**Background**
Orchards, ditch banks and embankments are mown by farms and contractors that run their own machines and repair them in their own workshops. People on foot slip on these slopes, and ride-on mowers tip over. These operators need a remote-controlled tracked slope mower with a dozer blade, so that one person at a safe distance can cut grass and also clear loose soil, gravel or snow. We expect to build 300 a year.

**Goals**
- Cut at least 500 mm wide, at heights from 30 to 130 mm, set from the hand transmitter. Cutter speed 3,000 rpm.
- Work up, down and across slopes of 30 degrees, and stay put there when stopped or without power.
- Travel at 3.5 km/h or more and turn on the spot.
- Push with 1,000 N at the blade's edge. The blade clears at least the machine's own width, and its edge lifts 100 mm off the ground for travel.
- Work whole shifts away from mains power; refuelling in the field is fine.
- Survive hitting a stone without harm to the cutter's drive.
- Let the operator replace cutting edges, tracks and other wearing parts with hand tools.

**Constraints**
- Traction power 1,500 W in all. The electrical system is 24 V, to suit the operators' chargers.
- Pass a gate 1,100 mm wide and stand on a trailer bed 1,600 mm long, blade fitted.
- No higher than 600 mm at any setting, to pass under branches.
- No heavier than 180 kg, because of the loading ramps.
- Mean ground pressure no more than 10 kPa, to spare wet turf.
- Outdoor use in rain, dust, mud and grass clippings, also at dusk.
- An emergency stop on the machine must stop travel, lifting and cutting.

The designer's answer:

**What a 30 degree bank asks of the tracks**

I size for the heaviest machine allowed, 180 kg or 1,766 N. Climbing 30 degrees takes 883 N, and rolling resistance of a tenth of the load on the ground adds about 150 N, so the tracks must pull 1,040 N. Dozing on the flat needs 1,000 N plus 177 of rolling, 1,180 N in all, and that sets the drive.

Batteries alone would suit 24 V, but a shift of 8 h at about 3 kW is 24 kWh, or some 160 kg of lithium cells. So a petrol engine drives the cutter and a generator, and two electric motors drive the tracks. The engine gives 12 N m at 3,000 rpm, 3.8 kW. The 1,300 W generator takes about 1.6 kW of that and leaves 2.2 kW for the knives. Two 12 V, 20 Ah lead batteries in series cover climbs and starting.

The track has a 60 mm pitch and the sprocket ten teeth, so one turn moves the machine 600 mm and the pitch radius is 95.5 mm. Each side needs 590 N × 0.0955 m = 56 N m. The bought 750 W gearmotor gives 60 N m rated and 130 peak. Its spur stages of 5.6 and 5 bring 3,100 rpm down to 111, or 4.0 km/h. A worm would hold the slope by itself, but at 60% efficiency the climb would take 1,900 W. I use spur gears and a spring-applied brake instead: 4 N m × 28 = 112 N m at the sprocket, where holding 30 degrees takes 42.

**A triangle of track, and what it costs**

With the sprocket on the ground run, its axis would sit about 120 mm up and the reducer housing, 70 mm in radius, would hang 50 mm above the ground. I raise it to 272 mm, behind the middle of the machine. The price is a wrap of only 85 degrees, with two or three teeth in mesh. The ground run is 692 mm long and each track 150 wide, so 180 kg presses with 1,766 / (2 × 150 × 692) = 8.5 kPa.

The sprocket overhangs the reducer's outer bearing by 42.5 mm, and the bearings stand 72 apart. At peak, 1,360 N of pull loads the outer one with 1,360 × (1 + 42.5/72) = 2.2 kN, against a static rating of 8.3 for a 6006; the track's preload has still to be added. Two 4 mm ribs per side lead this pull from the side plate down to the beam.

Each side has a beam, a folded 3 mm channel, open below so that mud falls out. It carries two road wheels of 124 mm and an idler of 164. A closed 35 mm square tube joins beam and side plate. The wheels are turned from acetal: it does not rust, and their sections are too thick to mould without sink marks. Each runs on two sealed 6005 bearings. The M20 axle bolt clamps the stack and never turns.

A fork and an M16 screw push the idler forward. It slides back 60 mm for a change of track. Only 10 mm is left forward for stretch, about 20 mm of track length or 1%.

**An engine that rides on the deck**

An engine on the frame would need a belt that follows the deck through its whole height range. On the deck, the crankshaft carries the cutter directly, but the lift must raise about 40 kg. The deck hangs on four parallel cranks 220 mm long, tied front to rear by flat bars, so it stays level. At the top of travel the hangers reach 212 mm and the actuators act on 65: 392 N × 212/65 = 1.3 kN, shared by two actuators of 1,500 N. Their 50 mm stroke gives cuts from 20 to 150 mm, and their self-locking screws hold the height.

The motors lie across the machine, 121.5 mm above the sprocket axis. Their inner ends leave 152 mm between them, and the 102 mm wide generator rises into that gap. The deck's rear corners are cut off at 45 degrees to pass the reducers.

A rigid blade would pass a stone's blow to the crankshaft. I use a 6 mm bar with two swinging knives. Each weighs about 0.18 kg with its centre 215 mm out, so 0.18 × 0.215 × 314² = 3.8 kN holds it straight, yet it can swing back. A tray keeps clippings out of the belt. The generator sits on a slide with a jack screw, reached from above.

**Pushing soil**

The blade is 3 mm S355, folded to three facets and 1,000 mm wide, against 960 over the tracks. Its arms pivot on horns of the side plates. With the edge 20 mm in the ground, 1,000 N acts 192 mm below the pivot, and the 15 kg dozer adds 35 N m. The actuator acts on 109 mm: (192 + 35) / 0.109 = 2.1 kN, so I take a 3,000 N one. If the ground ever gave grip for the tracks' peak pull of 2.7 kN, this would reach about 5 kN. The actuator's 3,000 N is reached at 1,520 N on the blade, a grip of 0.86, so I can't rely on the tracks slipping first. The controllers must limit the pull when dozing.

**Making it, wiring it, taking it apart**

At 300 a year, sheet and plate are laser-cut, folded and welded, with no press tools. Frame, deck, rocker and dozer are weldments. Pins, hubs, spacers and pulleys are turned. Pivot sleeves are reamed after welding, since heat pulls them out of line. Rocker, deck and dozer are shimmed on the left and float 3.5 mm each way on the right, which takes up welded widths.

Batteries, controllers and relay board sit in a closed rear box with two filtered fans. The drive circuit runs on 25 mm² cable with 200 A fuses, against a motor peak of 160 A. Leads pass under the hood. Those for lift, lamps and dozer then follow the rails in welded loops, and those for engine and generator hang slack to the deck.

Assembly starts with the frame. Then come lamps, bumper, box and batteries, and after them wheels, gearmotors and lift actuators. The finished deck comes in from below and the rocker from above. Tracks, hood, battery fuses, lid and dozer follow. For service, a knife comes off with one nut. A belt change means taking off the cutter bar and the tray first.

**Check against the brief**

- Cut width: met, 550 mm. The tracks reach 205 mm beyond the cut on either side, so it cannot mow close to a fence.
- Cut height: met, 20 to 150 mm from the transmitter.
- Cutter speed: met, 3,000 rpm.
- Slope: torque and brakes met. Sideways, a centre of mass on the centreline would have to sit 700 mm up to tip over the track's centre, and the machine is lower than that. Lengthwise, it must lie 0.58 of its height inside both ends of the ground run, which has to be worked out from the pieces' masses. Grip on wet grass and the engine's oil supply at 30 degrees are to be tested.
- Speed: met, 4.0 km/h. Turning on the spot comes from driving the tracks in opposite directions: met on the flat, as even a grip of 1 takes 1,766 × 692 / (4 × 810) = 377 N a side plus 88 of rolling, or 44 N m of the 60. The frame's stress then, which I estimate at 145 MPa against 235 yield, is to be tested; it reverses with the turn, so the welds' fatigue life must be calculated.
- Push: not shown yet. Rated torque gives 1,257 N less 177 of rolling, or 1,080 N, but the rolling is assumed and must be measured; grip is to be tested.
- Blade: met, 1,000 mm wide, edge up to 130 mm above ground.
- Shifts away from mains: missed with the small tank. At full load the engine burns about 1.8 l/h, so the 1.2 litre tank lasts some 40 minutes. That tempts the operator to pour petrol beside a hot muffler, so a larger tank must last from one long break to the next; half a shift takes 4 h × 1.8 l/h = 7.2 l, or 5.4 kg of petrol. That leaves under 3 of the 8 kg below the mass limit for the tank itself and the flywheel brake, so weight and place are to be checked. At rated pull the track motors draw 2 × 37 A × 24 V = 1.8 kW against the generator's 1.3, so the batteries add 0.5 kW on a climb or a push. Even 100 m at 4.0 km/h lasts only 90 s and takes 13 Wh of their 480. The way back, downhill or with an empty blade, needs at most 177 N × 1.1 m/s = 0.2 kW at the tracks, some 0.3 from the generator. The 1.0 left over would be 36 A, but sealed 20 Ah lead batteries take about 6, or 4 Wh in 90 s. For a whole shift of such runs, a larger generator or faster-charging batteries must be chosen.
- Stone strikes: to be tested.
- Hand-tool repair: met for knives, belt, tracks, wheels and the dozer blade on its four M10 bolts.
- Traction power and voltage: met, 2 × 750 W at 24 V.
- Width and length: met, 1,000 and about 1,410 mm.
- Height: met, about 515 mm at the starter grip with the deck fully raised.
- Mass: estimated at 155 kg. A tally of the pieces comes nearer 172, so it must be weighed; both are under 180, but still without the larger tank, its petrol and the flywheel brake.
- Ground pressure: met as a mean, 8.5 kPa at 180 kg.
- Weather and dusk: filters, seals and two LED lamps are fitted; sealing is to be tested.
- Emergency stop: met for travel and lifting, missed for cutting. It drops the contactor and the actuators, closes the brakes and earths the ignition. The cutter has no brake of its own, so its run-down time is to be tested. Knives that run on can still cut someone, so the engine needs a spring-applied flywheel brake that closes with the stop; its torque has to be worked out, with the load on the cutter's key.

The model below still has the small tank and no flywheel brake. Both hold up its release because people could be hurt.

design.py (build123d, millimetres) builds the pieces and their assembly, and ends with product, the parts list, where each made piece names the folder of its shop programs. Its other words: bodies: what moves as one, the first standing still; joins: how the copies of a body hold; joints: a tree, each at 0 in the pose drawn; holds_by: the pair that keeps a setting, or hand, or load; loops: pins that close a linkage; couples: gears, screws, belts and cables; rolls: how it runs on the floor; cables: drawn only; order: each copy with the way it comes from, and how far; show: about six seconds of the product at work; comes_out: pulls right out; along: threaded on before the wire is fixed; digs: goes into the ground; carries: the load of its use; yearly: how many are made in a year; spec: the ratings, loads, sizes and flows of such a product; drives: what moves each axis; unit: two parts of one bought reducer or screw. Part 1 of 4:

FILE: design.py
"""Remote-controlled tracked slope mower with dozer blade.

x runs across the machine, y toward its rear, z up; the origin is on the floor under the crankshaft.
Left is -x, as seen from in front. Outlines of side views are given as (y, z).
"""
import math
from functools import cache

from build123d import *


SIDES = (-1, 1)
UP, DOWN, FRONT, REAR = (0, 0, 1), (0, 0, -1), (0, -1, 0), (0, 1, 0)
BASED = (Align.CENTER, Align.CENTER, Align.MIN)
PLAY = 0.3  # of a pivot bolt in its hole
CLEAR = {4: 4.5, 5: 5.5, 6: 6.6, 8: 9, 10: 11, 16: 17, 20: 21}  # clearance holes
COARSE = {3: 0.5, 4: 0.7, 5: 0.8, 6: 1, 8: 1.25, 10: 1.5, 12: 1.75, 16: 2, 20: 2.5}
HEXAGON = {4: (7, 2.8, 3.2, 5), 5: (8, 3.5, 4.7, 6.2), 6: (10, 4, 5.2, 7), 8: (13, 5.3, 6.8, 9.2), 10: (16, 6.4, 8.4, 11.4),
           12: (18, 7.5, 10.8, 14.4), 16: (24, 10, 14.8, 19.6), 20: (30, 12.5, 18, 24)}  # across flats; heights of head, nut, lock nut
WELD_NUT = {4: (9, 3.5), 8: (14, 6.5), 12: (19, 10)}  # DIN 929: across flats, height
STUD_FLANGE, STUD_FLANGE_T, STUD_CLEAR = {6: 7.5, 8: 9}, 0.8, {6: 8, 8: 10}  # ISO 13918 type PT, and the holes that clear it; a nut over one stands on a washer
COUNTERSUNK = 2.24  # ISO 10642: head diameter over thread diameter
VENT_D, VENT_END = 3, 60  # under each tube that welds close
WASHER = {6: (6.4, 12, 1.6), 8: (8.4, 16, 1.6), 10: (10.5, 20, 2), 12: (13, 24, 2.5), 16: (17, 30, 3)}  # ISO 7089

# Tracks and wheels
TRACK_X, TRACK_W, BAND, LUG, PITCH, LINKS = 405, 150, 14, 17, 60, 34
HORN, DRIVE_BAR, POCKET = 20, 10, 11  # guide horns, drive bars and tooth pockets inside the band
TRACK_SEAM = (2, 1)  # width and height of the mould seam round the tread
WHEEL_D, WHEEL_W, WHEEL_RIMS, IDLER_D, IDLER_W, IDLER_RIMS, RIM_T = 124, 80, 86, 164, 68, 72, 10
WHEEL_GROOVE_W, WHEEL_GROOVE = 42, 23
REAR_AXLE, MID_AXLE = (365, LUG + BAND + WHEEL_D / 2), (32, LUG + BAND + WHEEL_D / 2)
IDLER_Z, IDLER_SLOT, IDLER_WINDOW = LUG + BAND + IDLER_D / 2, (-337, -255), -195  # the idler slides back 60 for a change of track
BEARING_BORE, BEARING_D, BEARING_W, BEARING_INNER = 25, 47, 12, 31.8  # 6005-2RS
SEAT_D, SEAT_DEPTH, WHEEL_BORE = BEARING_D - 0.09, BEARING_W + 0.2, 40  # deeper than the bearing, so that the acetal can grow along the axle
RING, RING_GROOVE_D, RING_GROOVE_W = (46, 2), 50.2, 2.7  # an O-ring, squeezed by 20%, keeps the bearing from creeping in a warm wheel
SPACER_D, SPACER_BORE, COLLAR_W, COLLAR_LEAD = 29, 20.5, 12.5, 1  # with its collars a wheel is 1 narrower than its beam or fork
SPIGOT_L, COLLAR_SPIGOT, SPACER_SPIGOT = 5.5, BEARING_BORE + 0.01, BEARING_BORE - 0.04  # the bearings sit on these; the axle bolt only clamps
SPROCKET, TEETH, SPROCKET_T = (268, 272), 10, 10
SPROCKET_R = TEETH * PITCH / math.tau
HUB_D, HUB_FLANGE, HUB_SPIGOT, HUB_BOSS, HUB_PCD = 100, 8, 50, 44, 76
HUB_IN, HUB_OUT = 28, 20  # lengths to either side of the sprocket's seat
SHAFT_D, KEY = 25, (8, 7, 36, 4, 3.3)  # DIN 6885 key: width, height, length, depth in shaft and in hub

# Gearmotors: two spur stages in line, 5.6 x 5
OUTPUT_GEAR, LAY_PINION, LAY_GEAR, MOTOR_PINION = 120, 24, 84, 15
LAY_Z = (OUTPUT_GEAR + LAY_PINION) / 2
MOTOR_Z = LAY_Z + (LAY_GEAR + MOTOR_PINION) / 2
REDUCER_BOLTS, REDUCER_NOSE = 64, 62
REDUCER_IN, MOTOR_IN, BRAKE_IN = 82, 188, 226  # inner ends, from the mounting face

# Frame
PLATE = 4
RAIL_X, RAIL_Z, RAIL_W, RAIL_FRONT, RAIL_REAR = 314, 328, 32, -458, 358
WEB_X, WEB_BOTTOM = RAIL_X - PLATE, 146
BEAM_T, BEAM_W, BEAM_TOP, BEAM_BOTTOM, BEAM_REAR, BEAM_FRONT = 3, 112, 163, 70, 333, -326
BEAM_IN = BEAM_W / 2 - BEAM_T
NOTCH = (-173, -126)
BULKHEAD_Y, BULKHEAD_T = -122, 6
FORK_T, FORK_H, FORK_REACH, FORK_HALF = 5, 45, 95, BEAM_IN - 1
SIDE_TUBE, SIDE_TUBE_WALL, SIDE_TUBE_Y = TRACK_X - BEAM_W / 2 - RAIL_X, 2.5, (-190, 362)  # 35 square, flush with the beam's top
GUSSET_W, GUSSET_H, GUSSET_Y = 60, 50, 0
RIB_Y, RIB_KNEE, RIB_TOP, RIB_TOP_W = (214, 326), 200, 316, 20  # to either side of the reducer's flange
FRONT_MEMBER_H, FRONT_MEMBER_REAR = 48, -420
REAR_MEMBER_TOP, REAR_MEMBER_END = 318, 450
REAR_TUBE, REAR_TUBE_SIZE, REAR_TUBE_WALL = (345, 190), 40, 2
SLEEVE_D, SLEEVE_L, SLEEVE_BORE = 24, 28, 18  # reamed H7 in line after welding
SOCKET_HOLE = 30  # lets a socket reach the front hanger bolt
RAIL_CABLE_Y, RAIL_CABLE_D, RAIL_CABLE_BORE = 28, 12, 7
LOOP_ROD, LOOP_DEPTH, LOOP_H, LOOP_R, LOOP_Y, LOOP_Z = 4, 26, 28, 6, (95, -130, -358), 288
DOUBLER_W, DOUBLER_END = 42, -130

# Deck lift
FRONT_PIVOT, REAR_PIVOT = (-329, 308), (-5, 308)
HANGER, HANGER_DROP, HANGER_W, JOGGLE, JOGGLE_FROM, JOGGLE_TO = 220, 80, 36, 80, 50, 170
CRANK_T, CRANK_BEND_R, CRANK_ANGLE, PIN_R, TUBE_R = 8, 12, 98, 67, 114
# Rocker, deck and dozer are located by shim washers on the left; on the right they float, which takes up the scatter of the welded widths
FLOAT = WASHER[16][2] + 0.5
PIVOT_D, PIVOT_BUSH_L, PIVOT_FLANGE_D, PIVOT_FLANGE_T = 16, 12, 24, 1  # ISO 3547 flanged bush
PIVOT_SHANK, PIVOT_THREAD, PIVOT_END, PIVOT_THREAD_L = PIVOT_D - 0.05, 12, 25, 20
FRONT_PIVOT_PIN, REAR_PIVOT_PIN = (50, 10), (38, 6)  # length of shank, height of head; the track passes the rear head
CRANK_X = WEB_X - SLEEVE_L - PIVOT_FLANGE_T - FLOAT - CRANK_T
OUTER_X, OUTER_T, TIE_T, TIE_W = RAIL_X + PIVOT_FLANGE_T + FLOAT, 6, 6, 26
ROCKER_TUBE_D, ROCKER_TUBE_WALL = 22, 2
ACTUATOR_X, LIFT_ANCHOR, EAR_GAP = 294, (-75, 366), 16
ACTUATOR_CLOSED, ACTUATOR_STROKE, ROD_D = 220, 50, 20
SPACER, HANGER_BUSH, TIE_BUSH = (18, 10.5, 10), (16, 12.2, CRANK_T + 2 * FLOAT), (14, 10.2, TIE_T + 0.8)  # outside, bore, length
CUT_HEIGHT = 130
HANGER_ANGLE = math.degrees(math.asin(HANGER_DROP / HANGER))
HANGER_REACH = math.sqrt(HANGER**2 - HANGER_DROP**2)

# Deck and cutter
DECK_Z, DECK_T, DECK_HALF, DECK_CORNER, DECK_FRONT, DECK_LIP, SKIRT_H = 208, 3, 288, 130, -420, 38, 81
DECK_REAR, DECK_REAR_HALF = 306, 112
DECK_EAR_T, DECK_EAR_X = 6, CRANK_X - JOGGLE - FLOAT
FLAP_ROD, FLAP_ROD_D, FLAP_ROD_L, FLAPS, FLAP_W, FLAP_PITCH, FLAP_T, FLAP_DROP = (-408, 190), 8, 600, 7, 79, 81, 1.5, 64
ENGINE_PCD, ENGINE_PILOT = 203, 60
GENERATOR_Y, GENERATOR_SLIDE, GENERATOR_BOLTS, GENERATOR_SHAFT, SMALL_KEY = 234, 40, 80, 17, (5, 5, 20, 3, 2.3)
SLIDE, SLIDE_T, SLIDE_STUDS, SLIDE_SINK, SHAFT_HOLE = (204, 116), 5, (176, 44), 13.5, 26
JACK_X, JACK_Z, JACK_W, JACK_H, JACK_L, JACK_LUG_Y = 66, 22, 24, 32, 60, 143  # the screw that tensions the belt
BELT_Z, ENGINE_PULLEY, GENERATOR_PULLEY = 183, 104, 84
BELT_W, BELT_H, GROOVE_DEPTH, GROOVE_ANGLE = 13, 8, 12, 34  # ISO 4183 section A, for datum diameters up to 118
GUARD_Y, GUARD_HALF, GUARD_H, GUARD_EDGE, GUARD_STUD_X, GUARD_STUD_Y, GUARD_GAP = (-62, 300), 58, 43, 79, 70, (-20, 260), 2
CUT_D, KNIFE_T, KNIFE_W, KNIFE_PIVOT, KNIFE_EDGE, KNIFE_BEVEL, KNIFE_LAND = 550, 4, 50, 170, 200, 30, 0.5
KNIFE_SHOULDER, KNIFE_HEAD, KNIFE_THREAD = (18, KNIFE_T + 0.4), (27, 5), (12, 22)  # the knife bolt: size and length of each step
KNIFE_SWING = (-156, 114)  # until its wing meets the bar
BAR_T, BAR_W, BAR_BOLTS, BAR_TAP = 6, 56, 25, 16
BAR_TOP = CUT_HEIGHT + KNIFE_T + BAR_T
CUTTER_HUB_L, CUTTER_DRUM, CUTTER_NECK, PULLEY_W = 56, 70, 42, 20
PULLEY_L, PULLEY_BOSS = 24, 36

# Box, lid and hood
SHEET = 1.5
TOP_Z, BOX_FLOOR, BOX_X, BOX_REAR, BOX_SHOULDER, BOX_KNEE, BOX_FLANGE, BOX_LIP = 478, 272, 303, 539, 447, 406, 303, 346
BOX_BEND_R, LID_X, LID_CHEEK = 3, 306, 13
FAN, FAN_BOLTS, FAN_SIZE, FAN_T = (440, 362), 82.5, 92, 25  # 92 mm fan
FILTER_T, FILTER_D = 4, 88
HINGE, HINGE_X, HINGE_W, HINGE_SCREWS, HINGE_LEAF, LID_OPEN = (358, 484), 189, 48, (28, 15), 23, 125
STOP_Y, KNOB_Z, KNOB_TURNS = 411, 330, 10
HOOD_X, HOOD_FRONT, HOOD_SIDE_REAR, HOOD_BOTTOM, HOOD_CHEEK, HOOD_BAY = 308, 94, 312, 334, 173, (150, 155)
HOOD_STUD, HOOD_FOOT = (240, 315), (295, 66)
SLOT_Y, SLOT_PITCH, SLOT_W, SLOT_L, SLOT_ROWS = 112, 14.2, 8, 60, ((437, 14), (368, 12))
ISOLATOR, ISOLATOR_BOLTS, KEY_CAP = (229, 408), 76, (6, -2)
KEY_CAP_STUD = 12  # the weather cap is pushed onto it
REST_W, REST_H, REST_HALF, SEAL_T, SEAL_ROOM = 5, 10, 301, 3, 2  # the foam is squeezed by a third
GRIP_W, GRIP_LIP, GRIP_Z = 160, 18, 270  # the lip by which the lid is lifted
ANTENNA_Y, ANTENNA_THREAD = 508, 12
CHARGE_AT, CHARGE_THREAD = (-90, 508), 20
BATTERY, BATTERY_AT, TERMINAL = (181, 77, 167), (140.5, 404.5), (70.5, -24)  # 12 V 20 Ah block
FUSE_W, FUSE_H = 20, 12
PAD_L, PAD_W, PAD_ROOM, PAD_Z = 150, 30, 6.5, 330  # foam of 10, squeezed by 35%
PANEL_PAD = (176, 356)  # x and z of the upright pads that leave air between the batteries and the gear panel, which the rectifier heats
STRAP_W, STRAP_Y, STRAP_BOLTS, WALL_BOLT = 30, 420, 107, (275, 302)
STRAP_HALF, STRAP_H, STRAP_END = BATTERY[0] / 2 + 0.5, BATTERY[2] + PAD_ROOM, STRAP_BOLTS + 11
PANEL_T, PANEL_X, PANEL_TOP, PANEL_FOOT, PANEL_BOLTS = 3, 262, 438, 470, (-200, 0, 200)
PANEL_Y = BATTERY_AT[1] + BATTERY[1] / 2 + PAD_ROOM + PANEL_T
CLINCH_HOLE = 6.4  # for an M5 clinch nut
DUCT_Z, DUCT_HOLE, DUCT_BORE, SIDE_DUCT, SIDE_DUCT_HOLE, SIDE_DUCT_BORE = 385, 70, 62, (283, 440), 22, 16
BOARD, BOARD_T, BOARD_AT, BOARD_HOLES, STANDOFF, STANDOFF_D = (120, 140), 2, (-106, 362), (110, 130), 10, 4.2
BOARD_CORNER = 3
# Switchgear on the gear panel: x, z, distance between its two studs
CONTROLLERS, CONTACTOR, SOLENOID = [(s * 216, 362, 128) for s in SIDES], (74, 398, 60), (136, 398, 56)
RECTIFIER, EARTH_POST, BOARD_FUSE = (112, 322, 64), (40, 314, 44), (-22, 314, 44)
RECEIVER_Z, RECEIVER_SCREWS = 446, 56
# Plugs on the relay board, in its own x and y
PLUGS = {"supply": (-38, 60), "right lift": (-12, 60), "left lift": (2, 60), "dozer": (31, 60), "left fan": (51, 17), "right fan": (51, 8), "left lamp": (51, -13), "right lamp": (51, -25),
         "starter": (-51, 13), "ignition": (-51, -13), "contactor": (-51, -25), "stop": (-51, -37), "right drive": (-30, -61), "receiver": (0, -61), "left drive": (30, -61)}

# Lamps, bumper and clevis
POD_TOP, POD_X, POD_KNEE, POD_FOOT, POD_FRONT, POD_REAR, BRIDGE_REAR = 416, (169, 296), 385, (119, 267), -475, -410, -425
BRIDGE_Z = RAIL_Z + SPACER[2]
BRIDGE_BOLT, LAMP_X, LAMP_Y, LAMP_Z = (100, -440), 220, -450, 378
BUMPER_H, BUMPER_T, BUMPER_WALL, BUMPER_X, BUMPER_R, BUMPER_END, BUMPER_BOLTS = 40, 20, 2, 466, 60, -380, (220, 268)
BUMPER_FACE, BUMPER_Z = RAIL_FRONT - PLATE - BUMPER_T, RAIL_Z - BUMPER_H / 2
CRUSH_SLEEVE, CRUSH_HOLE = (15, 10.5, BUMPER_T - BUMPER_WALL), 15.5
CLEVIS_PIN, CLEVIS_W, CLEVIS_GAP, CLEVIS_EAR_T, CLEVIS_STUDS = (-522, 298), 44, 27, 5, 20

# Dozer
DOZER_PIVOT, ARM_X, ARM_T = (-465, 172), RAIL_X + FLOAT, 8
BLADE_W, BLADE_T, BLADE_TOP, BLADE_LIP, FACETS = 1000, 3, (-687, 348), 24, ((104, 9), (100, 27), (114, 54))  # length, lean from upright
BLADE_BEND_R, BLADE_BOLT_X, BACKING_W = 6, 340, 60
DOZER_TUBE, DOZER_TUBE_D, DOZER_TUBE_WALL, DOZER_PIN, LUG_T = (-714, 128), 38, 3, (-672, 118), 6
LUG_X = ROD_D / 2 + 0.5


def polar(centre, radius, degrees):
    return (centre[0] + radius * math.cos(math.radians(degrees)), centre[1] + radius * math.sin(math.radians(degrees)))


def heading(a, b):
    return math.degrees(math.atan2(b[1] - a[1], b[0] - a[0]))


def seat(point, way):
    """Places a part that is drawn along z at a point, with its z along way."""
    return Plane(point, z_dir=way).location


def across(side, x, yz, way=1):
    """A seat on the left or right side that points outward (way 1) or inward (-1)."""
    return seat((side * x, *yz), (side * way, 0, 0))


def handed(side, x, yz=(0, 0)):
    """Places a part that is drawn for the right side; on the left it is turned about z."""
    return Pos(side * x, *yz) * Rot(0, 0, 0 if side > 0 else 180)


def slab(side, x, thickness, yz=(0, 0)):
    """Places a plate that is drawn from x = 0 to its thickness, with its inner face at x."""
    return Pos(x if side > 0 else -x - thickness, *yz)


def outline(*corners):
    """A polygon; a corner given with a third number is rounded to that radius."""
    with BuildSketch() as sketch:
        Polygon(*[c[:2] for c in corners], align=None)
        for c in corners:
            if len(c) == 3:
                fillet(sketch.vertices().sort_by_distance((c[0], c[1], 0))[0], c[2])
    return sketch.sketch


def beside(points, distance):
    """The polyline that runs at a distance to the left of the given one."""
    ways = [heading(a, b) for a, b in zip(points, points[1:])]
    turns = [(b - a + 180) % 360 - 180 for a, b in zip(ways, ways[1:])]
    inner = [polar(p, distance / math.cos(math.radians(t / 2)), w + t / 2 + 90) for p, w, t in zip(points[1:], ways, turns)]
    return [polar(points[0], distance, ways[0] + 90), *inner, polar(points[-1], distance, ways[-1] + 90)], turns


def folded(points, thickness, radius=None):
    """The section of a bent sheet: one face follows the points, the metal lies to their left."""
    radius = radius or thickness
    other, turns = beside(points, thickness)
    near = [(*p, radius + thickness * (t > 0)) for p, t in zip(points[1:], turns)]
    far = [(*p, radius + thickness * (t < 0)) for p, t in zip(other[1:], turns)]
    return outline(points[0], *near, points[-1], other[-1], *far[::-1], other[0])


def arc_slot(radius, start, size, width):
    with BuildSketch() as sketch:
        with BuildLine(mode=Mode.PRIVATE) as line:
            CenterArc((0, 0), radius, start, size)
        SlotArc(line.edge(), width)
    return sketch.sketch


def tangents(circles):
    """For circles (u, v, radius) in anticlockwise order: the outward direction of the tangent from each to the next."""
    return [heading(a, b) - math.degrees(math.acos((a[2] - b[2]) / math.dist(a[:2], b[:2]))) for a, b in zip(circles, circles[1:] + circles[:1])]


def wrapped(*circles, grow=0):
    """The outline of a band drawn tight round the circles."""
    ways = tangents(list(circles))
    with BuildSketch() as sketch:
        with BuildLine():
            for k, (a, b) in enumerate(zip(circles, circles[1:] + circles[:1])):
                CenterArc(a[:2], a[2] + grow, ways[k - 1], (ways[k] - ways[k - 1]) % 360)
                Line(polar(a, a[2] + grow, ways[k]), polar(b, b[2] + grow, ways[k]))
        make_face()
    return sketch.sketch


def track_wheels(idler_y):
    return [(idler_y, IDLER_Z, (IDLER_D + BAND) / 2), (*REAR_AXLE, (WHEEL_D + BAND) / 2), (*SPROCKET, SPROCKET_R)]


def track_runs(idler_y):
    """The cord line from the sprocket on: wheel, first direction, length round it, length of the straight after it."""
    wheels = track_wheels(idler_y)
    ways = tangents(wheels)
    return [(wheels[k], ways[k - 1], wheels[k][2] * math.radians((ways[k] - ways[k - 1]) % 360),
             math.sqrt(math.dist(wheels[k][:2], wheels[(k + 1) % 3][:2]) ** 2 - (wheels[k][2] - wheels[(k + 1) % 3][2]) ** 2)) for k in (2, 0, 1)]


def tight_idler():
    """Where the idler stands when the track is tight."""
    y = IDLER_SLOT[0]
    for _ in range(8):
        y += (sum(arc + straight for _, _, arc, straight in track_runs(y)) - LINKS * PITCH) / 2
    return round(y, 2)


def on_track(distance):
    """A place on the cord line, with z pointing out of the track."""
    for wheel, start, arc, straight in track_runs(IDLER[0]):
        if distance <= arc + straight:
            way = start + math.degrees(min(distance, arc) / wheel[2])
            point = polar(polar(wheel, wheel[2], way), max(distance - arc, 0), way + 90)
            return Plane((0, *point), (1, 0, 0), (0, *polar((0, 0), 1, way))).location
        distance -= arc + straight


def blade_line():
    points = [BLADE_TOP]
    for length, lean in FACETS:
        points.append(polar(points[-1], length, 270 - lean))
    return points


def on_facet(k, x, depth=0):
    """The middle of a facet of the dozer blade, with z pointing out of its face."""
    length, lean = FACETS[k]
    middle = polar(blade_line()[k], length / 2, 270 - lean)
    return seat((x, *polar(middle, depth, -lean)), (0, *polar((0, 0), 1, 180 - lean)))


def stroke_range(anchor, eye):
    """From one limit switch of an actuator to the other, measured from where its rod stands."""
    closed = round(ACTUATOR_CLOSED - math.dist(anchor, eye), 2)
    return [closed, round(closed + ACTUATOR_STROKE, 2)]


IDLER = (tight_idler(), IDLER_Z)
FRONT_PIN, REAR_PIN = polar(FRONT_PIVOT, PIN_R, CRANK_ANGLE), polar(REAR_PIVOT, PIN_R, CRANK_ANGLE)
ROCKER_TUBE = polar(FRONT_PIVOT, TUBE_R, CRANK_ANGLE)
DECK_PINS = [(pivot[0] + HANGER_REACH, pivot[1] - HANGER_DROP) for pivot in (FRONT_PIVOT, REAR_PIVOT)]
ENGINE_BOLTS = [polar((0, 0), ENGINE_PCD / 2, a) for a in (30, 150, 270)]
CORNERS = [(u, v) for u in SIDES for v in SIDES]
SWITCHGEAR = [*CONTROLLERS, CONTACTOR, SOLENOID, RECTIFIER, EARTH_POST, BOARD_FUSE]
GUARD_STUDS = [(s * GUARD_STUD_X, y) for s in SIDES for y in GUARD_STUD_Y]
PANEL_STUDS = [(x, z + s * apart / 2) for x, z, apart in SWITCHGEAR for s in SIDES]
BOARD_SCREWS = [(u * BOARD_HOLES[0] / 2, v * BOARD_HOLES[1] / 2) for u in SIDES for v in (-1, 0, 1)]
BOARD_POSTS = [(BOARD_AT[0] + u, BOARD_AT[1] + v) for u, v in BOARD_SCREWS]
BOX_BOLTS = [(s * BATTERY_AT[0] + u * STRAP_BOLTS, STRAP_Y) for s, u in CORNERS]
HINGE_SCREW_X = [s * HINGE_X + u * HINGE_SCREWS[0] / 2 for s, u in CORNERS]
LID_LINE = [(BOX_REAR, BOX_FLOOR + SHEET), (BOX_REAR, BOX_KNEE), (BOX_SHOULDER, TOP_Z), (RAIL_REAR + SHEET, TOP_Z)]


# ---------------------------------------------------------------- frame

@cache
def make_right_side_plate():
    """x = 0 is the web's inner face."""
    fold = RAIL_Z - 2 * PLATE
    with BuildPart() as part:
        with BuildSketch(Plane.YZ):
            add(outline((RAIL_FRONT, fold), (RAIL_FRONT, 250, 12), (-215, 244, 22), (-215, 198, 22), (DOZER_PIVOT[0], 198), (DOZER_PIVOT[0], WEB_BOTTOM),
                        (362, WEB_BOTTOM, 20), (REAR_MEMBER_END, 256, 10), (REAR_MEMBER_END, BOX_FLOOR), (RAIL_REAR, BOX_FLOOR, 4), (RAIL_REAR, fold)))
            with Locations(DOZER_PIVOT):
                Circle(DOZER_PIVOT[1] - WEB_BOTTOM)
        extrude(amount=PLATE)
        with BuildSketch(Plane.XZ.offset(-RAIL_REAR)):
            add(folded([(PLATE, fold - PLATE), (PLATE, RAIL_Z), (PLATE - RAIL_W, RAIL_Z)], PLATE))
        extrude(amount=RAIL_REAR - RAIL_FRONT)
        with BuildSketch(Plane.YZ):
            with Locations(FRONT_PIVOT, REAR_PIVOT):
                Circle(SLEEVE_BORE / 2)
            with Locations(DECK_PINS[0]):
                Circle(SOCKET_HOLE / 2)
            with Locations(DOZER_PIVOT):
                Circle((12 + PLAY) / 2)
            with Locations(SPROCKET):
                Circle((REDUCER_NOSE + 0.5) / 2)
                with GridLocations(REDUCER_BOLTS, REDUCER_BOLTS, 2, 2):
                    Circle(CLEAR[10] / 2)
        extrude(amount=PLATE, mode=Mode.SUBTRACT)
        with BuildSketch(Plane.XY.offset(RAIL_Z)):
            with Locations((HOOD_FOOT[0] - WEB_X, HOOD_FOOT[1])):
                Circle(CLEAR[8] / 2)
            with Locations((ACTUATOR_X - WEB_X, RAIL_CABLE_Y)):
                Circle(RAIL_CABLE_D / 2)
        extrude(amount=-PLATE, mode=Mode.SUBTRACT)
    return part.part


def make_left_side_plate():
    return mirror(make_right_side_plate(), Plane.YZ)


@cache
def make_right_beam():
    """An inverted channel about the track's centre; the notch lets a spanner reach the tension nuts."""
    half, fold, nose = BEAM_W / 2, BEAM_TOP - 2 * BEAM_T, IDLER_Z - BEAM_BOTTOM
    with BuildPart() as part:
        with BuildSketch(Plane.YZ.offset(-half)):
            add(outline((BEAM_FRONT, BEAM_BOTTOM), (REAR_AXLE[0], BEAM_BOTTOM), polar(REAR_AXLE, REAR_AXLE[1] - BEAM_BOTTOM, 45), (BEAM_REAR, fold - 2),
                        (BEAM_REAR, fold), (BEAM_FRONT, fold)))
            with Locations(REAR_AXLE):
                Circle(REAR_AXLE[1] - BEAM_BOTTOM)
            with Locations((BEAM_FRONT, IDLER_Z)):
                Circle(nose)
            with Locations(REAR_AXLE, MID_AXLE):
                Circle(CLEAR[20] / 2, mode=Mode.SUBTRACT)
            with Locations((sum(IDLER_SLOT) / 2, IDLER_Z)):
                SlotCenterToCenter(IDLER_SLOT[1] - IDLER_SLOT[0], CLEAR[20], mode=Mode.SUBTRACT)
        wall = extrude(amount=BEAM_T)
        mirror(wall, Plane.YZ)
        with BuildSketch(Plane.XZ.offset(-BEAM_REAR)):
            add(folded([(half, fold - BEAM_T), (half, BEAM_TOP), (-half, BEAM_TOP), (-half, fold - BEAM_T)], BEAM_T))
        extrude(amount=BEAM_REAR - BEAM_FRONT)
        with BuildSketch(Plane.XY.offset(BEAM_TOP)):
            with Locations((0, BEAM_FRONT)):
                RectangleRounded(IDLER_RIMS + 6, 2 * (IDLER_WINDOW - BEAM_FRONT), 6)
            with Locations((half, sum(NOTCH) / 2)):
                RectangleRounded(2 * half + 16, NOTCH[1] - NOTCH[0], 8)
        extrude(amount=-2 * BEAM_T - 1, mode=Mode.SUBTRACT)
        with BuildSketch(Plane.YZ.offset(half)):
            with Locations((sum(NOTCH) / 2, BEAM_TOP)):
                RectangleRounded(NOTCH[1] - NOTCH[0], 2 * (BEAM_TOP - 108), 8)
        extrude(amount=-BEAM_T, mode=Mode.SUBTRACT)
    return part.part


def make_left_beam():
    return mirror(make_right_beam(), Plane.YZ)


def make_bulkhead():
    """Inside the beam: the front one takes the thrust of the tension nuts, the rear one backs a drive rib"""
    half, top = BEAM_IN - 0.3, BEAM_TOP - BEAM_T - IDLER_Z
    with BuildPart() as part:
        with BuildSketch(Plane.XZ):
            add(outline((-half, -32), (half, -32), (half, top - 6), (half - 6, top), (6 - half, top), (-half, top - 6)))
            Circle(CLEAR[16] / 2, mode=Mode.SUBTRACT)
        extrude(amount=-BULKHEAD_T)
    return part.part


def make_horn_doubler():
    """Stiffens the horn that carries the dozer against side loads; the origin is the pivot"""
    length = DOUBLER_END - DOZER_PIVOT[0]
    with BuildPart() as part:
        with BuildSketch(Plane.YZ):
            SlotCenterPoint((length / 2, 0), (length, 0), DOUBLER_W)
            Circle((12 + PLAY) / 2, mode=Mode.SUBTRACT)
        extrude(amount=PLATE)
    return part.part


def make_cable_loop():
    """Holds the leads under the rail; its ends are welded to the web at x = 0"""
    with BuildPart() as part:
        with BuildLine(Plane.XZ):
            FilletPolyline((0, -LOOP_H / 2), (LOOP_DEPTH, -LOOP_H / 2), (LOOP_DEPTH, LOOP_H / 2), (0, LOOP_H / 2), radius=LOOP_R)
        with BuildSketch(Plane.YZ), Locations((0, -LOOP_H / 2)):
            Circle(LOOP_ROD / 2)
        sweep()
    return part.part


def square_tube(size, wall, half_length):
    with BuildPart() as part:
        with BuildSketch(Plane.YZ):
            RectangleRounded(size, size, 2 * wall)
            RectangleRounded(size - 2 * wall, size - 2 * wall, wall, mode=Mode.SUBTRACT)
        extrude(amount=half_length, both=True)
        with Locations(seat((half_length - VENT_END, 0, -size / 2), DOWN)):
            Hole(VENT_D / 2, wall + 1)
    return part.part


def make_side_tube():
    """Welded between web and beam: its closed section leads the track's twist back to the rear tube."""
    return square_tube(SIDE_TUBE, SIDE_TUBE_WALL, (SIDE_TUBE_Y[1] - SIDE_TUBE_Y[0]) / 2)


def make_tube_end_plate():
    """Closes a side tube and runs up the web; the origin is where the tube's top meets the web"""
    reach = SIDE_TUBE - 1
    with BuildPart() as part:
        with BuildSketch(Plane.XZ):
            add(outline((0, -reach, 4), (reach, -reach, 4), (reach, 8), (8, GUSSET_H), (0, GUSSET_H)))
        extrude(amount=PLATE / 2, both=True)
    return part.part


def make_drive_rib():
    """Carries the sprocket's overhung pull from the web down to side tube and beam"""
    top = RIB_TOP - BEAM_TOP
    with BuildPart() as part:
        with BuildSketch(Plane.XZ):
            add(outline((7, 0), (GUSSET_W, 0), (GUSSET_W, RIB_KNEE - BEAM_TOP, 20), (RIB_TOP_W, top, 6), (0, top), (0, 7)))
        extrude(amount=PLATE / 2, both=True)
    return part.part


def make_gusset():
    with BuildPart() as part:
        with BuildSketch(Plane.XZ):
            add(outline((7, 0), (GUSSET_W, 0), (GUSSET_W, 8), (8, GUSSET_H), (0, GUSSET_H), (0, 7)))
        extrude(amount=BEAM_T / 2, both=True)
    return part.part


def make_front_member():
    """An angle across the rails' front ends; it carries bumper, clevis and lamps."""
    face, fold, half = RAIL_FRONT - PLATE, RAIL_Z - 2 * PLATE, RAIL_X - RAIL_W
    with BuildPart() as part:
        with BuildSketch(Plane.YZ):
            add(folded([(FRONT_MEMBER_REAR, RAIL_Z), (face, RAIL_Z), (face, fold - PLATE)], PLATE))
        extrude(amount=half - 0.5, both=True)
        with BuildSketch(Plane.XZ.offset(-RAIL_FRONT)):
            with Locations((0, RAIL_Z - FRONT_MEMBER_H)):
                Rectangle(2 * RAIL_X, FRONT_MEMBER_H - 2 * PLATE - 2, align=(Align.CENTER, Align.MIN))
            with Locations([(s * x, BUMPER_Z) for s in SIDES for x in BUMPER_BOLTS]):
                Circle(CLEAR[10] / 2, mode=Mode.SUBTRACT)
            with Locations([(s * CLEVIS_STUDS / 2, BUMPER_Z) for s in SIDES]):
                Circle(CLEAR[8] / 2, mode=Mode.SUBTRACT)
        extrude(amount=PLATE)
        with Locations([(s * x, BRIDGE_BOLT[1], RAIL_Z) for s in SIDES for x in (BRIDGE_BOLT[0], LAMP_X)]):
            Hole(CLEAR[8] / 2, PLATE)
    return part.part


def make_rear_member():
    """An angle between the side plates, in which the box sits"""
    with BuildPart() as part:
        with BuildSketch(Plane.YZ):
            add(folded([(REAR_MEMBER_END, BOX_FLOOR), (RAIL_REAR, BOX_FLOOR), (RAIL_REAR, REAR_MEMBER_TOP)], PLATE))
        extrude(amount=WEB_X, both=True)
        with Locations([(*p, BOX_FLOOR) for p in BOX_BOLTS], [seat((s * WALL_BOLT[0], RAIL_REAR, WALL_BOLT[1]), REAR) for s in SIDES]):
            Hole(CLEAR[8] / 2, PLATE)
    return part.part


def make_rear_tube():
    return square_tube(REAR_TUBE_SIZE, REAR_TUBE_WALL, WEB_X)


def bush(outside, bore, length, edge=0.5):
    with BuildPart() as part:
        Cylinder(outside / 2, length, align=BASED)
        Cylinder(bore / 2, length, align=BASED, mode=Mode.SUBTRACT)
        if edge:
            chamfer(part.edges().filter_by(GeomType.CIRCLE), edge)
    return part.part


def turned(*corners):
    """A round part along z, from the (radius, z) corners of its section."""
    with BuildPart() as part:
        with BuildSketch(Plane.XZ):
            Polygon(*corners, align=None)
        revolve(axis=Axis.Z)
    return part.part


def make_pivot_sleeve():
    return bush(SLEEVE_D, SLEEVE_BORE, SLEEVE_L)


def make_pivot_bush():
    """Bought, and pressed in; z = 0 is the back of its flange"""
    bore, outside, end = PIVOT_D / 2, SLEEVE_BORE / 2 + 0.02, PIVOT_FLANGE_T - PIVOT_BUSH_L
    return turned((bore, end), (outside - 0.3, end), (outside, end + 0.6), (outside, 0), (PIVOT_FLANGE_D / 2, 0), (PIVOT_FLANGE_D / 2, PIVOT_FLANGE_T), (bore, PIVOT_FLANGE_T))


def make_actuator_ear():
    """Stands on the rail; the origin is the pin."""
    foot = RAIL_Z - LIFT_ANCHOR[1]
    with BuildPart() as part:
        with BuildSketch(Plane.YZ):
            add(outline((-14, foot), (36, foot), (36, foot + 16, 8), (10, 15, 12), (-14, 15, 12)))
            Circle((10 + PLAY) / 2, mode=Mode.SUBTRACT)
        extrude(amount=PLATE)
    return part.part


# ---------------------------------------------------------------- running gear

def track_lug():
    """One tread lug of the right-hand row, sunk into the band."""
    with BuildPart() as part:
        with BuildSketch(Plane.XY.offset(BAND / 2 - 4)):
            Polygon((15, -11), (34, -11), (40, -24), (56, -24), (62, -11), (74.5, -11), (74.5, 20), (58, 20), (52, 11), (36, 11), (31, 18), (15, 18), align=None)
        extrude(amount=LUG + 4, taper=13)
    return part.part


def track_guide():
    """A steel insert's drive bar with its two guide horns, inside the band."""
    with BuildPart() as part:
        with BuildSketch(Plane.XY.offset(2 - BAND / 2)):
            Rectangle(20, 22)
        extrude(amount=-DRIVE_BAR - 2, taper=16)
        for s in SIDES:
            with BuildSketch(Plane.XY.offset(2 - BAND / 2)):
                with Locations((s * 13.5, 0)):
                    Rectangle(11, 28)
            with BuildSketch(Plane.XY.offset(-HORN - BAND / 2)):
                with Locations((s * 12.5, 0)):
                    Rectangle(5, 12)
            loft()
        with BuildSketch(Plane.YZ):
            Polygon((-10, 1 - BAND / 2), (-7, 1 - DRIVE_BAR - BAND / 2), (7, 1 - DRIVE_BAR - BAND / 2), (10, 1 - BAND / 2), align=None)
        extrude(amount=12, both=True)
    return part.part


def make_track():
    wheels, lug = track_wheels(IDLER[0]), track_lug()
    with BuildPart() as part:
        with BuildSketch(Plane.YZ):
            add(wrapped(*wheels, grow=BAND / 2))
            add(wrapped(*wheels, grow=-BAND / 2), mode=Mode.SUBTRACT)
        extrude(amount=TRACK_W / 2, both=True)
        with BuildSketch(Plane.YZ):
            add(wrapped(*wheels, grow=BAND / 2 + TRACK_SEAM[1]))
            add(wrapped(*wheels), mode=Mode.SUBTRACT)
        extrude(amount=TRACK_SEAM[0] / 2, both=True)
        with Locations([on_track(k * PITCH) * Pos(0, 0, POCKET - BAND / 2) for k in range(LINKS)]):
            Box(15, 34, 2 * POCKET, align=(Align.CENTER, Align.CENTER, Align.MAX), mode=Mode.SUBTRACT)
        with Locations([on_track((k + 0.5) * PITCH) for k in range(LINKS)]):
            add(track_guide())
        with Locations([on_track((k + 0.25) * PITCH) for k in range(LINKS)]):
            add(lug)
        with Locations([on_track((k + 0.75) * PITCH) for k in range(LINKS)]):
            add(lug.mirror(Plane.YZ))
        split(bisect_by=Plane.XY.offset(-0.02))
    return part.part


def make_sprocket():
    root = SPROCKET_R - BAND / 2 - DRIVE_BAR
    with BuildPart() as part:
        with BuildSketch(Plane.YZ):
            Circle(root)
            with PolarLocations(0, TEETH):
                add(outline((root - 6, -17), (root + 9, -11.5, 8), (SPROCKET_R + 3, -6, 3), (SPROCKET_R + 3, 6, 3), (root + 9, 11.5, 8), (root - 6, 17)))
            with PolarLocations(0, 4):
                add(arc_slot(60, -20, 40, 14), mode=Mode.SUBTRACT)
            Circle((HUB_SPIGOT + 0.3) / 2, mode=Mode.SUBTRACT)
            with PolarLocations(HUB_PCD / 2, 4, 45):
                Circle(CLEAR[8] / 2, mode=Mode.SUBTRACT)
        extrude(amount=SPROCKET_T / 2, both=True)
    return part.part


def keyed_bore(shaft, key, start, end):
    """The room of a shaft and its DIN 6885 key, with a lead-in at each end."""
    with BuildPart() as part:
        with BuildSketch(Plane.XZ):
            Polygon((0, start), (shaft / 2 + 0.5, start), (shaft / 2, start + 0.5), (shaft / 2, end - 0.5), (shaft / 2 + 0.5, end), (0, end), align=None)
        revolve(axis=Axis.Z)
        with Locations((0, 0, start)):
            Box(shaft / 2 + key[4], key[0], end - start, align=(Align.MIN, Align.CENTER, Align.MIN))
    return part.part


def make_sprocket_hub():
    """z = 0 is the sprocket's seat; the bore has a DIN 6885 keyway."""
    with BuildPart() as part:
        with BuildSketch(Plane.XZ):
            Polygon((0, -HUB_IN), (HUB_SPIGOT / 2 - 1, -HUB_IN), (HUB_SPIGOT / 2, 1 - HUB_IN), (HUB_SPIGOT / 2, 0), (HUB_D / 2, 0), (HUB_D / 2, HUB_FLANGE - 1),
                    (HUB_D / 2 - 1, HUB_FLANGE), (HUB_BOSS / 2, HUB_FLANGE), (HUB_BOSS / 2, HUB_OUT - 1), (HUB_BOSS / 2 - 1, HUB_OUT), (0, HUB_OUT), align=None)
        revolve(axis=Axis.Z)
        add(keyed_bore(SHAFT_D, KEY, -HUB_IN, HUB_OUT), mode=Mode.SUBTRACT)
        with Locations(Plane.XY.offset(HUB_FLANGE)), PolarLocations(HUB_PCD / 2, 4, 45):
            Hole(8 / 2, HUB_FLANGE)
    return part.part


def wheel_section(diameter, width, rims):
    """Half of a twin-rim wheel's section, from the middle of its bore to the middle of its groove; its face is sunk inside the rim."""
    r, end, rim, groove = diameter / 2, width / 2, rims / 2, WHEEL_GROOVE_W / 2
    return [(WHEEL_BORE / 2, end - SEAT_DEPTH), (SEAT_D / 2, end - SEAT_DEPTH), (SEAT_D / 2, end - 0.6), (SEAT_D / 2 + 0.6, end), (r - RIM_T + end - rim, end), (r - RIM_T, rim),
            (r - 1.5, rim), (r, rim - 1.5), (r, groove), (r - WHEEL_GROOVE, groove)]


def twin_wheel(diameter, width, rims):
    half = wheel_section(diameter, width, rims)
    with BuildPart() as part:
        with BuildSketch(Plane.XZ):
            add(outline(*half, *[(r, -z) for r, z in half[::-1]]))
        revolve(axis=Axis.Z)
        with Locations([(0, 0, s * (width - BEARING_W) / 2) for s in SIDES]):
            Cylinder(RING_GROOVE_D / 2, RING_GROOVE_W, mode=Mode.SUBTRACT)
    return part.part


def make_road_wheel():
    return twin_wheel(WHEEL_D, WHEEL_W, WHEEL_RIMS)


def make_idler():
    return twin_wheel(IDLER_D, IDLER_W, IDLER_RIMS)


def spigot(diameter, z, way):
    """The corners of a bearing's seat that stands on a shoulder at z, from the shoulder's rim to the bore."""
    end = z + way * SPIGOT_L
    return [(SPACER_D / 2, z), (diameter / 2, z), (diameter / 2, end - way * 0.5), (diameter / 2 - 0.5, end), (SPACER_BORE / 2 + 0.5, end), (SPACER_BORE / 2, end - way * 0.5)]


def bearing_spacer(width):
    """Lies between the inner rings, with a spigot in each; z = 0 is its middle"""
    half = width / 2 - BEARING_W
    return turned(*spigot(SPACER_SPIGOT, half, 1), *spigot(SPACER_SPIGOT, -half, -1)[::-1])


def make_wheel_spacer():
    return bearing_spacer(WHEEL_W)


def make_idler_spacer():
    return bearing_spacer(IDLER_W)


def make_axle_collar():
    """Pressed into its bearing, so that it stays there while the wheel goes in; z = 0 is its shoulder"""
    rim, bore = SPACER_D / 2, SPACER_BORE / 2
    return turned((rim, COLLAR_W - COLLAR_LEAD), (rim - COLLAR_LEAD, COLLAR_W), (bore + 0.5, COLLAR_W), (bore, COLLAR_W - 0.5), *spigot(COLLAR_SPIGOT, 0, -1)[::-1])


def make_idler_fork():
    """The origin is the idler's axle"""
    with BuildPart() as part:
        with BuildSketch():
            add(folded([(FORK_HALF, -FORK_H / 2), (FORK_HALF, FORK_REACH + FORK_T), (-FORK_HALF, FORK_REACH + FORK_T), (-FORK_HALF, -FORK_H / 2)], FORK_T))
        extrude(amount=FORK_H / 2, both=True)
        Cylinder(CLEAR[20] / 2, BEAM_W, rotation=(0, 90, 0), mode=Mode.SUBTRACT)
        with Locations(seat((0, FORK_REACH + FORK_T, 0), REAR)):
            Hole(CLEAR[16] / 2, FORK_T)
    return part.part


# ---------------------------------------------------------------- gearmotor (bought): along x, origin on the output axis at the mounting face

def stepped(*steps, height=0):
    """A round part along x, from (diameter, from, to) steps."""
    with BuildPart() as part:
        for diameter, start, end in steps:
            with BuildSketch(Plane.YZ.offset(start)):
                with Locations((0, height)):
                    Circle(diameter / 2)
            extrude(amount=end - start)
    return part.part


REDUCER_BEARINGS = (-26, 46)
HUB_X = TRACK_X + SPROCKET_T / 2


def make_reducer_case():
    lobes = ((0, 0, 70), (0, MOTOR_Z, 62))
    with BuildPart() as part:
        with BuildSketch(Plane.YZ.offset(-REDUCER_IN)):
            add(wrapped(*lobes))
        extrude(amount=50)
        fillet(part.faces().sort_by(Axis.X)[-1].edges(), 5)
        with BuildSketch(Plane.YZ.offset(-58)):  # seam between the halves
            add(wrapped(*lobes, grow=1))
            add(wrapped(*lobes, grow=-0.8), mode=Mode.SUBTRACT)
        extrude(amount=1, mode=Mode.SUBTRACT)
        with BuildSketch(Plane.YZ.offset(-32)):  # their screws
            with Locations((0, MOTOR_Z + 50), *[(s * 50, z) for s in SIDES for z in (LAY_Z, MOTOR_Z)]):
                RegularPolygon(5, 6, major_radius=False)
        extrude(amount=4)
        with Locations([seat((-32, s * 32, 102), (1, 0, 0)) for s in SIDES]):  # oil plugs, one for either hand
            Cone(15, 14, 22, align=BASED)
            with Locations((0, 0, 17)):
                Cylinder(10, 5, align=BASED, mode=Mode.SUBTRACT)
        with BuildSketch(Plane.YZ):
            RectangleRounded(88, 88, 12)
        extrude(amount=-32)
        add(stepped((REDUCER_NOSE, 0, 66)))
        with BuildSketch(Plane.YZ.offset(-76)):
            add(wrapped(*lobes, grow=-6))
        extrude(amount=38, mode=Mode.SUBTRACT)
        add(stepped((25.1, -81, -76), (30.1, -38, 66), (44, -26, 59), *[(55, x, x + 13) for x in REDUCER_BEARINGS]), mode=Mode.SUBTRACT)
        add(stepped((12.1, -81, -33), height=LAY_Z), mode=Mode.SUBTRACT)
        add(stepped((15.1, -REDUCER_IN, -76), height=MOTOR_Z), mode=Mode.SUBTRACT)
        with Locations(Plane.YZ), GridLocations(REDUCER_BOLTS, REDUCER_BOLTS, 2, 2):
            Cylinder(10 / 2, 24, align=(Align.CENTER, Align.CENTER, Align.MAX), mode=Mode.SUBTRACT)
    return part.part


def make_reducer_bearing():
    return bush(55, 30.05, 13, 0)  # 6006


def make_reducer_output():
    start, end = HUB_X - HUB_IN - WEB_X, HUB_X + HUB_OUT - WEB_X
    with BuildPart() as part:
        add(stepped((25, -80.8, -60), (OUTPUT_GEAR - 0.4, -60, -38.2), (30, -38.2, start), (SHAFT_D - 0.02, start, end - 1), (16, end - 1, end + 26)))
        with BuildSketch(Plane.XY.offset(SHAFT_D / 2 - KEY[3])):
            with Locations(((start + end) / 2, 0)):
                SlotOverall(KEY[2], KEY[0])
        extrude(amount=KEY[1], mode=Mode.SUBTRACT)
        with Locations((end + WASHER[16][2] + 16, 0, 0)):
            Cylinder(2, 20, mode=Mode.SUBTRACT)
    return part.part


def make_reducer_lay_gear():
    return stepped((12, -80.8, -33.2), (LAY_GEAR - 0.4, -75.8, -63), (LAY_PINION - 0.4, -63, -38.2))


def make_motor_stator():
    with BuildPart() as part:
        with BuildSketch(Plane.YZ.offset(-MOTOR_IN)):
            Circle(54)
            with PolarLocations(56, 28):
                Rectangle(12, 4)
        extrude(amount=MOTOR_IN - REDUCER_IN)
        add(stepped((15.1, -MOTOR_IN, -REDUCER_IN), (61, -172, -96)), mode=Mode.SUBTRACT)
    return part.part


def make_motor_rotor():
    return stepped((15, -220, -76), (MOTOR_PINION - 0.4, -76, -63), (60, -171.8, -96.2), (64, -210, -204))


def make_motor_brake():
    with BuildPart() as part:
        add(stepped((98, -BRAKE_IN, -MOTOR_IN)))
        fillet(part.faces().sort_by(Axis.X)[0].edges(), 6)
        add(stepped((15.1, -221, -MOTOR_IN), (66, -210.3, -203.7)), mode=Mode.SUBTRACT)
        add(stepped((22, -BRAKE_IN - 8, -BRAKE_IN)))
        with BuildSketch(Plane.YZ.offset(-BRAKE_IN + 12)):  # the lever that releases it for towing
            with Locations((0, 58)):
                RectangleRounded(16, 30, 4)
        extrude(amount=5)
    return part.part


# ---------------------------------------------------------------- deck lift

def bell_crank(reach, head):
    """For the right side. The origin is the pivot, y runs along the hanger, which is joggled inward to the deck's ear."""
    way = CRANK_ANGLE + HANGER_ANGLE
    with BuildPart() as part:
        with BuildSketch():
            add(folded([(0, HANGER + 40), (0, JOGGLE_TO), (JOGGLE, JOGGLE_FROM), (JOGGLE, -100)], CRANK_T, CRANK_BEND_R).moved(Location((-JOGGLE, 0))))
        extrude(amount=140, both=True)
        with BuildSketch(Plane.YZ):
            add(wrapped((0, 0, 22), (*polar((0, 0), reach, way), head)))
            add(wrapped((0, 0, 21), (32, 0, HANGER_W / 2)))
            SlotCenterPoint(((HANGER + 32) / 2, 0), (HANGER, 0), HANGER_W)
            Circle((PIVOT_THREAD + PLAY) / 2, mode=Mode.SUBTRACT)
            with Locations(polar((0, 0), PIN_R, way)):
                Circle((10 + PLAY) / 2, mode=Mode.SUBTRACT)
            with Locations((HANGER, 0)):
                Circle((HANGER_BUSH[0] + PLAY) / 2, mode=Mode.SUBTRACT)
            if reach == TUBE_R:
                with Locations(polar((0, 0), TUBE_R, way)):
                    Circle((ROCKER_TUBE_D + 0.3) / 2, mode=Mode.SUBTRACT)
        extrude(amount=2 * JOGGLE, both=True, mode=Mode.INTERSECT)
    return part.part


@cache
def make_right_front_crank():
    return bell_crank(TUBE_R, 18)


def make_left_front_crank():
    return mirror(make_right_front_crank(), Plane.YZ)


@cache
def make_right_rear_crank():
    return bell_crank(PIN_R, 15)


def make_left_rear_crank():
    return mirror(make_right_rear_crank(), Plane.YZ)


def make_rocker_plate():
    with BuildPart() as part:
        with BuildSketch(Plane.YZ):
            add(wrapped((0, 0, 22), (TUBE_R, 0, 17)))
            Circle((PIVOT_D + PLAY) / 2, mode=Mode.SUBTRACT)
            with Locations((PIN_R, 0)):
                Circle((10 + PLAY) / 2, mode=Mode.SUBTRACT)
        extrude(amount=OUTER_T)
    return part.part


def tube(diameter, wall, half_length):
    with BuildPart() as part:
        with BuildSketch(Plane.YZ):
            Circle(diameter / 2)
            Circle(diameter / 2 - wall, mode=Mode.SUBTRACT)
        extrude(amount=half_length, both=True)
        with Locations(seat((half_length - VENT_END, 0, -diameter / 2), DOWN)):
            Hole(VENT_D / 2, wall + 1)
    return part.part


def make_rocker_tube():
    return tube(ROCKER_TUBE_D, ROCKER_TUBE_WALL, OUTER_X)


def make_tie_bar():
    length = REAR_PIVOT[0] - FRONT_PIVOT[0]
    with BuildPart() as part:
        with BuildSketch(Plane.YZ):
            SlotCenterPoint((length / 2, 0), (length, 0), TIE_W)
            with Locations((0, 0), (length, 0)):
                Circle((TIE_BUSH[0] + PLAY) / 2, mode=Mode.SUBTRACT)
        extrude(amount=TIE_T)
    return part.part

def pivot_pin(shank, head):
    """Its nut, tightened to 40 N m, clamps the crank against its shoulder, and its shank turns in the bushes; z = 0 is the underside of its head."""
    r, tip = PIVOT_THREAD / 2, -shank - PIVOT_END
    with BuildPart() as part:
        add(hexagon(HEXAGON[PIVOT_D][0], head))
        add(turned((0, tip), (r - 1.2, tip), (r, tip + 1.2), (r, -shank), (PIVOT_SHANK / 2 - 0.2, -shank), (PIVOT_SHANK / 2, 0.8 - shank), (PIVOT_SHANK / 2, 0), (0, 0)))
    return part.part


def make_front_pivot_pin():
    return pivot_pin(*FRONT_PIVOT_PIN)


def make_rear_pivot_pin():
    return pivot_pin(*REAR_PIVOT_PIN)


def make_spacer():
    return bush(*SPACER)


def make_hanger_bush():
    """Clamped by its bolt, tightened to 30 N m; a deck hanger or a dozer arm turns on it."""
    return bush(*HANGER_BUSH, 0.3)


def make_tie_bush():
    """On a rear crank its nut is tightened to 20 N m; on the rocker, where the bolt spans the rod's fork, it is only run up snug."""
    return bush(*TIE_BUSH, 0.3)


def actuator_case(eye, gland):
    """Bought. The origin is the rear pin, which lies along x; the rod runs along z, the motor lies toward y."""
    with BuildPart() as part:
        with BuildSketch(Plane.YZ):
            SlotCenterPoint((0, 10), (0, 0), 22)
        extrude(amount=eye / 2, both=True)
        Box(eye / 3, 30, 18, mode=Mode.SUBTRACT)
        with Locations((0, 0, -10)):
            Box(eye / 3, 30, 4, mode=Mode.SUBTRACT)
        Cylinder(10.2 / 2, eye, rotation=(0, 90, 0), mode=Mode.SUBTRACT)
        with BuildSketch(Plane.XY.offset(18)):
            with Locations((0, 22)):
                RectangleRounded(42, 88, 9)
        extrude(amount=29)
        with BuildSketch(Plane.XY.offset(47)):
            with Locations((0, 44)):
                Circle(21)
        extrude(amount=112)
        fillet(part.faces().sort_by(Axis.Z)[-1].edges(), 3)
        with Locations((0, 44, 159)):
            Cone(10, 8, 6, align=BASED)
            Cylinder(4, 8, align=BASED)
            with GridLocations(28, 0, 2, 1):  # the motor's tie screws
                Cylinder(2.5, 2, align=BASED)
        with BuildSketch(Plane.XY.offset(149)), Locations((0, 44)):  # seam of the motor's end cap
            Circle(22)
            Circle(20.2, mode=Mode.SUBTRACT)
        extrude(amount=1, mode=Mode.SUBTRACT)
        with BuildSketch(Plane.XY.offset(36)), Locations((0, 22)):  # seam of the gear cover
            RectangleRounded(44, 90, 10)
            RectangleRounded(40.4, 86.4, 8.2, mode=Mode.SUBTRACT)
        extrude(amount=1, mode=Mode.SUBTRACT)
        with Locations((0, 22, 16)), GridLocations(28, 74, 2, 2):  # its screws
            Cylinder(3, 2, align=BASED)
        with Locations(gland):
            Cylinder(6, 6, align=BASED)
    return part.part


def make_lift_actuator_case():
    return actuator_case(EAR_GAP - 0.6, Pos(0, 48, 12))


def make_dozer_actuator_case():
    return actuator_case(CLEVIS_GAP - 0.6, seat((21, -8, 32), (1, 0, 0)))


def make_actuator_tube():
    """The extruded tube; the nut of the lead screw runs between its two ends."""
    with BuildPart() as part:
        with BuildSketch(Plane.XY.offset(47)):
            RectangleRounded(36, 40, 8)
            with GridLocations(36, 16, 2, 2):
                Circle(2, mode=Mode.SUBTRACT)
        extrude(amount=123)
        with BuildSketch(Plane.XY.offset(47)):  # socket with four screw bosses
            RectangleRounded(38, 42, 9)
            with GridLocations(32, 32, 2, 2):
                Circle(4.5)
        extrude(amount=14)
        with BuildSketch(Plane.XY.offset(170)):
            RectangleRounded(38, 42, 9)
        extrude(amount=10)
        with Locations((0, 0, 55)):
            Cylinder(26.2 / 2, 15 + ACTUATOR_STROKE, align=BASED, mode=Mode.SUBTRACT)
            Cylinder((ROD_D + 0.1) / 2, 125, align=BASED, mode=Mode.SUBTRACT)
    return part.part


def make_actuator_rod():
    """The origin is its eye."""
    with BuildPart() as part:
        with Locations((0, 0, 55 - ACTUATOR_CLOSED)):
            Cylinder(ROD_D / 2, ACTUATOR_CLOSED - 55 + 12, align=BASED)
            Cylinder(26 / 2, 15, align=BASED)
        chamfer(part.faces().sort_by(Axis.Z)[-1].edges(), 2)
        Cylinder(10.2 / 2, ROD_D, rotation=(0, 90, 0), mode=Mode.SUBTRACT)
    return part.part


# ---------------------------------------------------------------- deck and cutter

def make_deck_top():
    """z = 0 is its upper face."""
    edge, rear = DECK_HALF + 2, DECK_REAR + 2
    with BuildPart() as part:
        with BuildSketch(Plane.YZ):
            add(folded([(rear, 0), (DECK_FRONT, 0), polar((DECK_FRONT, 0), DECK_LIP, 225)], DECK_T))
        extrude(amount=edge, both=True)
        with BuildSketch():
            for s in SIDES:
                add(outline((s * edge, DECK_CORNER + 1), (s * edge, rear), (s * (DECK_REAR_HALF + 1), rear)))
            Circle((ENGINE_PILOT + 0.5) / 2)
            with Locations(ENGINE_BOLTS):
                Circle(CLEAR[8] / 2)
            with Locations((0, GENERATOR_Y)):  # the generator's slide covers this slot
                SlotCenterToCenter(GENERATOR_SLIDE, SHAFT_HOLE, rotation=90)
        extrude(amount=-DECK_T, mode=Mode.SUBTRACT)
    return part.part


def make_deck_skirt():
    """z = 0 is its upper edge."""
    front = DECK_FRONT + 2
    with BuildPart() as part:
        with BuildSketch():
            add(folded([(DECK_HALF, front - 24), (DECK_HALF, DECK_CORNER), (DECK_REAR_HALF, DECK_REAR), (-DECK_REAR_HALF, DECK_REAR), (-DECK_HALF, DECK_CORNER),
                        (-DECK_HALF, front - 24)], DECK_T))
        extrude(amount=-SKIRT_H)
        with BuildSketch(Plane.YZ):
            add(outline((front + 1, 0), (front - 30, 0), (front - 30, -SKIRT_H), (front - 12, -SKIRT_H), (front - 24, -SKIRT_H + 14), (front - 24, -25)))
            with Locations((FLAP_ROD[0], FLAP_ROD[1] - DECK_Z + DECK_T)):
                Circle((FLAP_ROD_D + 0.5) / 2)
        extrude(amount=DECK_HALF, both=True, mode=Mode.SUBTRACT)
    return part.part


def make_deck_ear():
    """The origin is the pin."""
    foot = DECK_Z - DECK_PINS[0][1]
    with BuildPart() as part:
        with BuildSketch(Plane.YZ):
            add(outline((-20, foot), (20, foot), (16, 17, 14), (-16, 17, 14)))
            Circle((12 + PLAY) / 2, mode=Mode.SUBTRACT)
        extrude(amount=DECK_EAR_T)
    return part.part


FLAP_CURL, FLAP_HANG = FLAP_ROD_D / 2 + 0.4, 8


def make_flap():
    """Its curled top edge hangs on the rod, which is the origin."""
    with BuildPart() as part:
        with BuildSketch(Plane.YZ):
            Circle(FLAP_CURL + FLAP_T)
            Circle(FLAP_CURL, mode=Mode.SUBTRACT)
            add(outline((0, 0), (20, 0), (20, -20), polar((0, 0), 20, 290)), mode=Mode.SUBTRACT)
            with Locations((FLAP_CURL, 0)):
                Rectangle(FLAP_T, FLAP_DROP, align=(Align.MIN, Align.MAX))
        extrude(amount=FLAP_W / 2, both=True)
    return part.part


def make_flap_rod():
    with BuildPart() as part:
        Cylinder(FLAP_ROD_D / 2, FLAP_ROD_L)
        chamfer(part.edges().filter_by(GeomType.CIRCLE), 0.5)
    return part.part


def make_belt_guard():
    """A tray that shuts belt and pulleys off from the cutting chamber; z = 0 is the deck's underside"""
    inside, floor, flat = GUARD_HALF - SHEET, SHEET - GUARD_H, GUARD_HALF - 2 * SHEET
    with BuildPart() as part:
        with BuildSketch(Plane.XZ.offset(-GUARD_Y[1])):
            add(folded([(GUARD_EDGE, 0), (inside, 0), (inside, floor), (-inside, floor), (-inside, 0), (-GUARD_EDGE, 0)], SHEET))
        extrude(amount=GUARD_Y[1] - GUARD_Y[0])
        with Locations([(0, y, floor) for y in GUARD_Y]):  # corner reliefs, which also drain it
            Box(2 * GUARD_EDGE, 10, 4 * SHEET, mode=Mode.SUBTRACT)
        with BuildSketch(Plane.YZ):  # end walls
            add(folded([(GUARD_Y[0], -0.5), (GUARD_Y[0], -GUARD_H), (GUARD_Y[1], -GUARD_H), (GUARD_Y[1], -0.5)], SHEET))
        extrude(amount=flat - 2, both=True)
        with Locations((0, GUARD_Y[0] + SHEET / 2, floor + 4), (0, GUARD_Y[1] - SHEET / 2, floor + 4)):
            Box(2 * inside - 1, SHEET, -floor - 4.5, align=BASED)
        with Locations(GUARD_STUDS):
            Hole(STUD_CLEAR[6] / 2, SHEET)
        with Locations((0, 0, floor)):
            Hole(CUTTER_DRUM / 2 + GUARD_GAP, SHEET)
    return part.part


SLIDE_TAB = -SLIDE[1] / 2 - 2 * SLIDE_T - 2


def make_generator_slide():
    """Carries the generator on the deck; the jack screw runs in its tab. The origin is under the shaft"""
    with BuildPart() as part:
        with BuildSketch():
            RectangleRounded(*SLIDE, 10)
            Circle(SHAFT_HOLE / 2, mode=Mode.SUBTRACT)
            with GridLocations(SLIDE_STUDS[0], 0, 2, 1):
                SlotCenterToCenter(SLIDE_STUDS[1] + GENERATOR_SLIDE, STUD_CLEAR[8], rotation=90, mode=Mode.SUBTRACT)
        extrude(amount=SLIDE_T)
        with BuildSketch(Plane.YZ.offset(JACK_X)):
            add(folded([(SLIDE_TAB, JACK_H), (SLIDE_TAB, 0), (0, 0)], SLIDE_T))
        extrude(amount=JACK_W / 2, both=True)
        with Locations(seat((0, 0, 0), DOWN)), GridLocations(GENERATOR_BOLTS, GENERATOR_BOLTS, 2, 2):
            CounterSinkHole(CLEAR[6] / 2, SLIDE_SINK / 2, SLIDE_T, 90)
        with Locations(seat((JACK_X, SLIDE_TAB, JACK_Z), FRONT)):
            Hole(8 / 2, SLIDE_T)
    return part.part
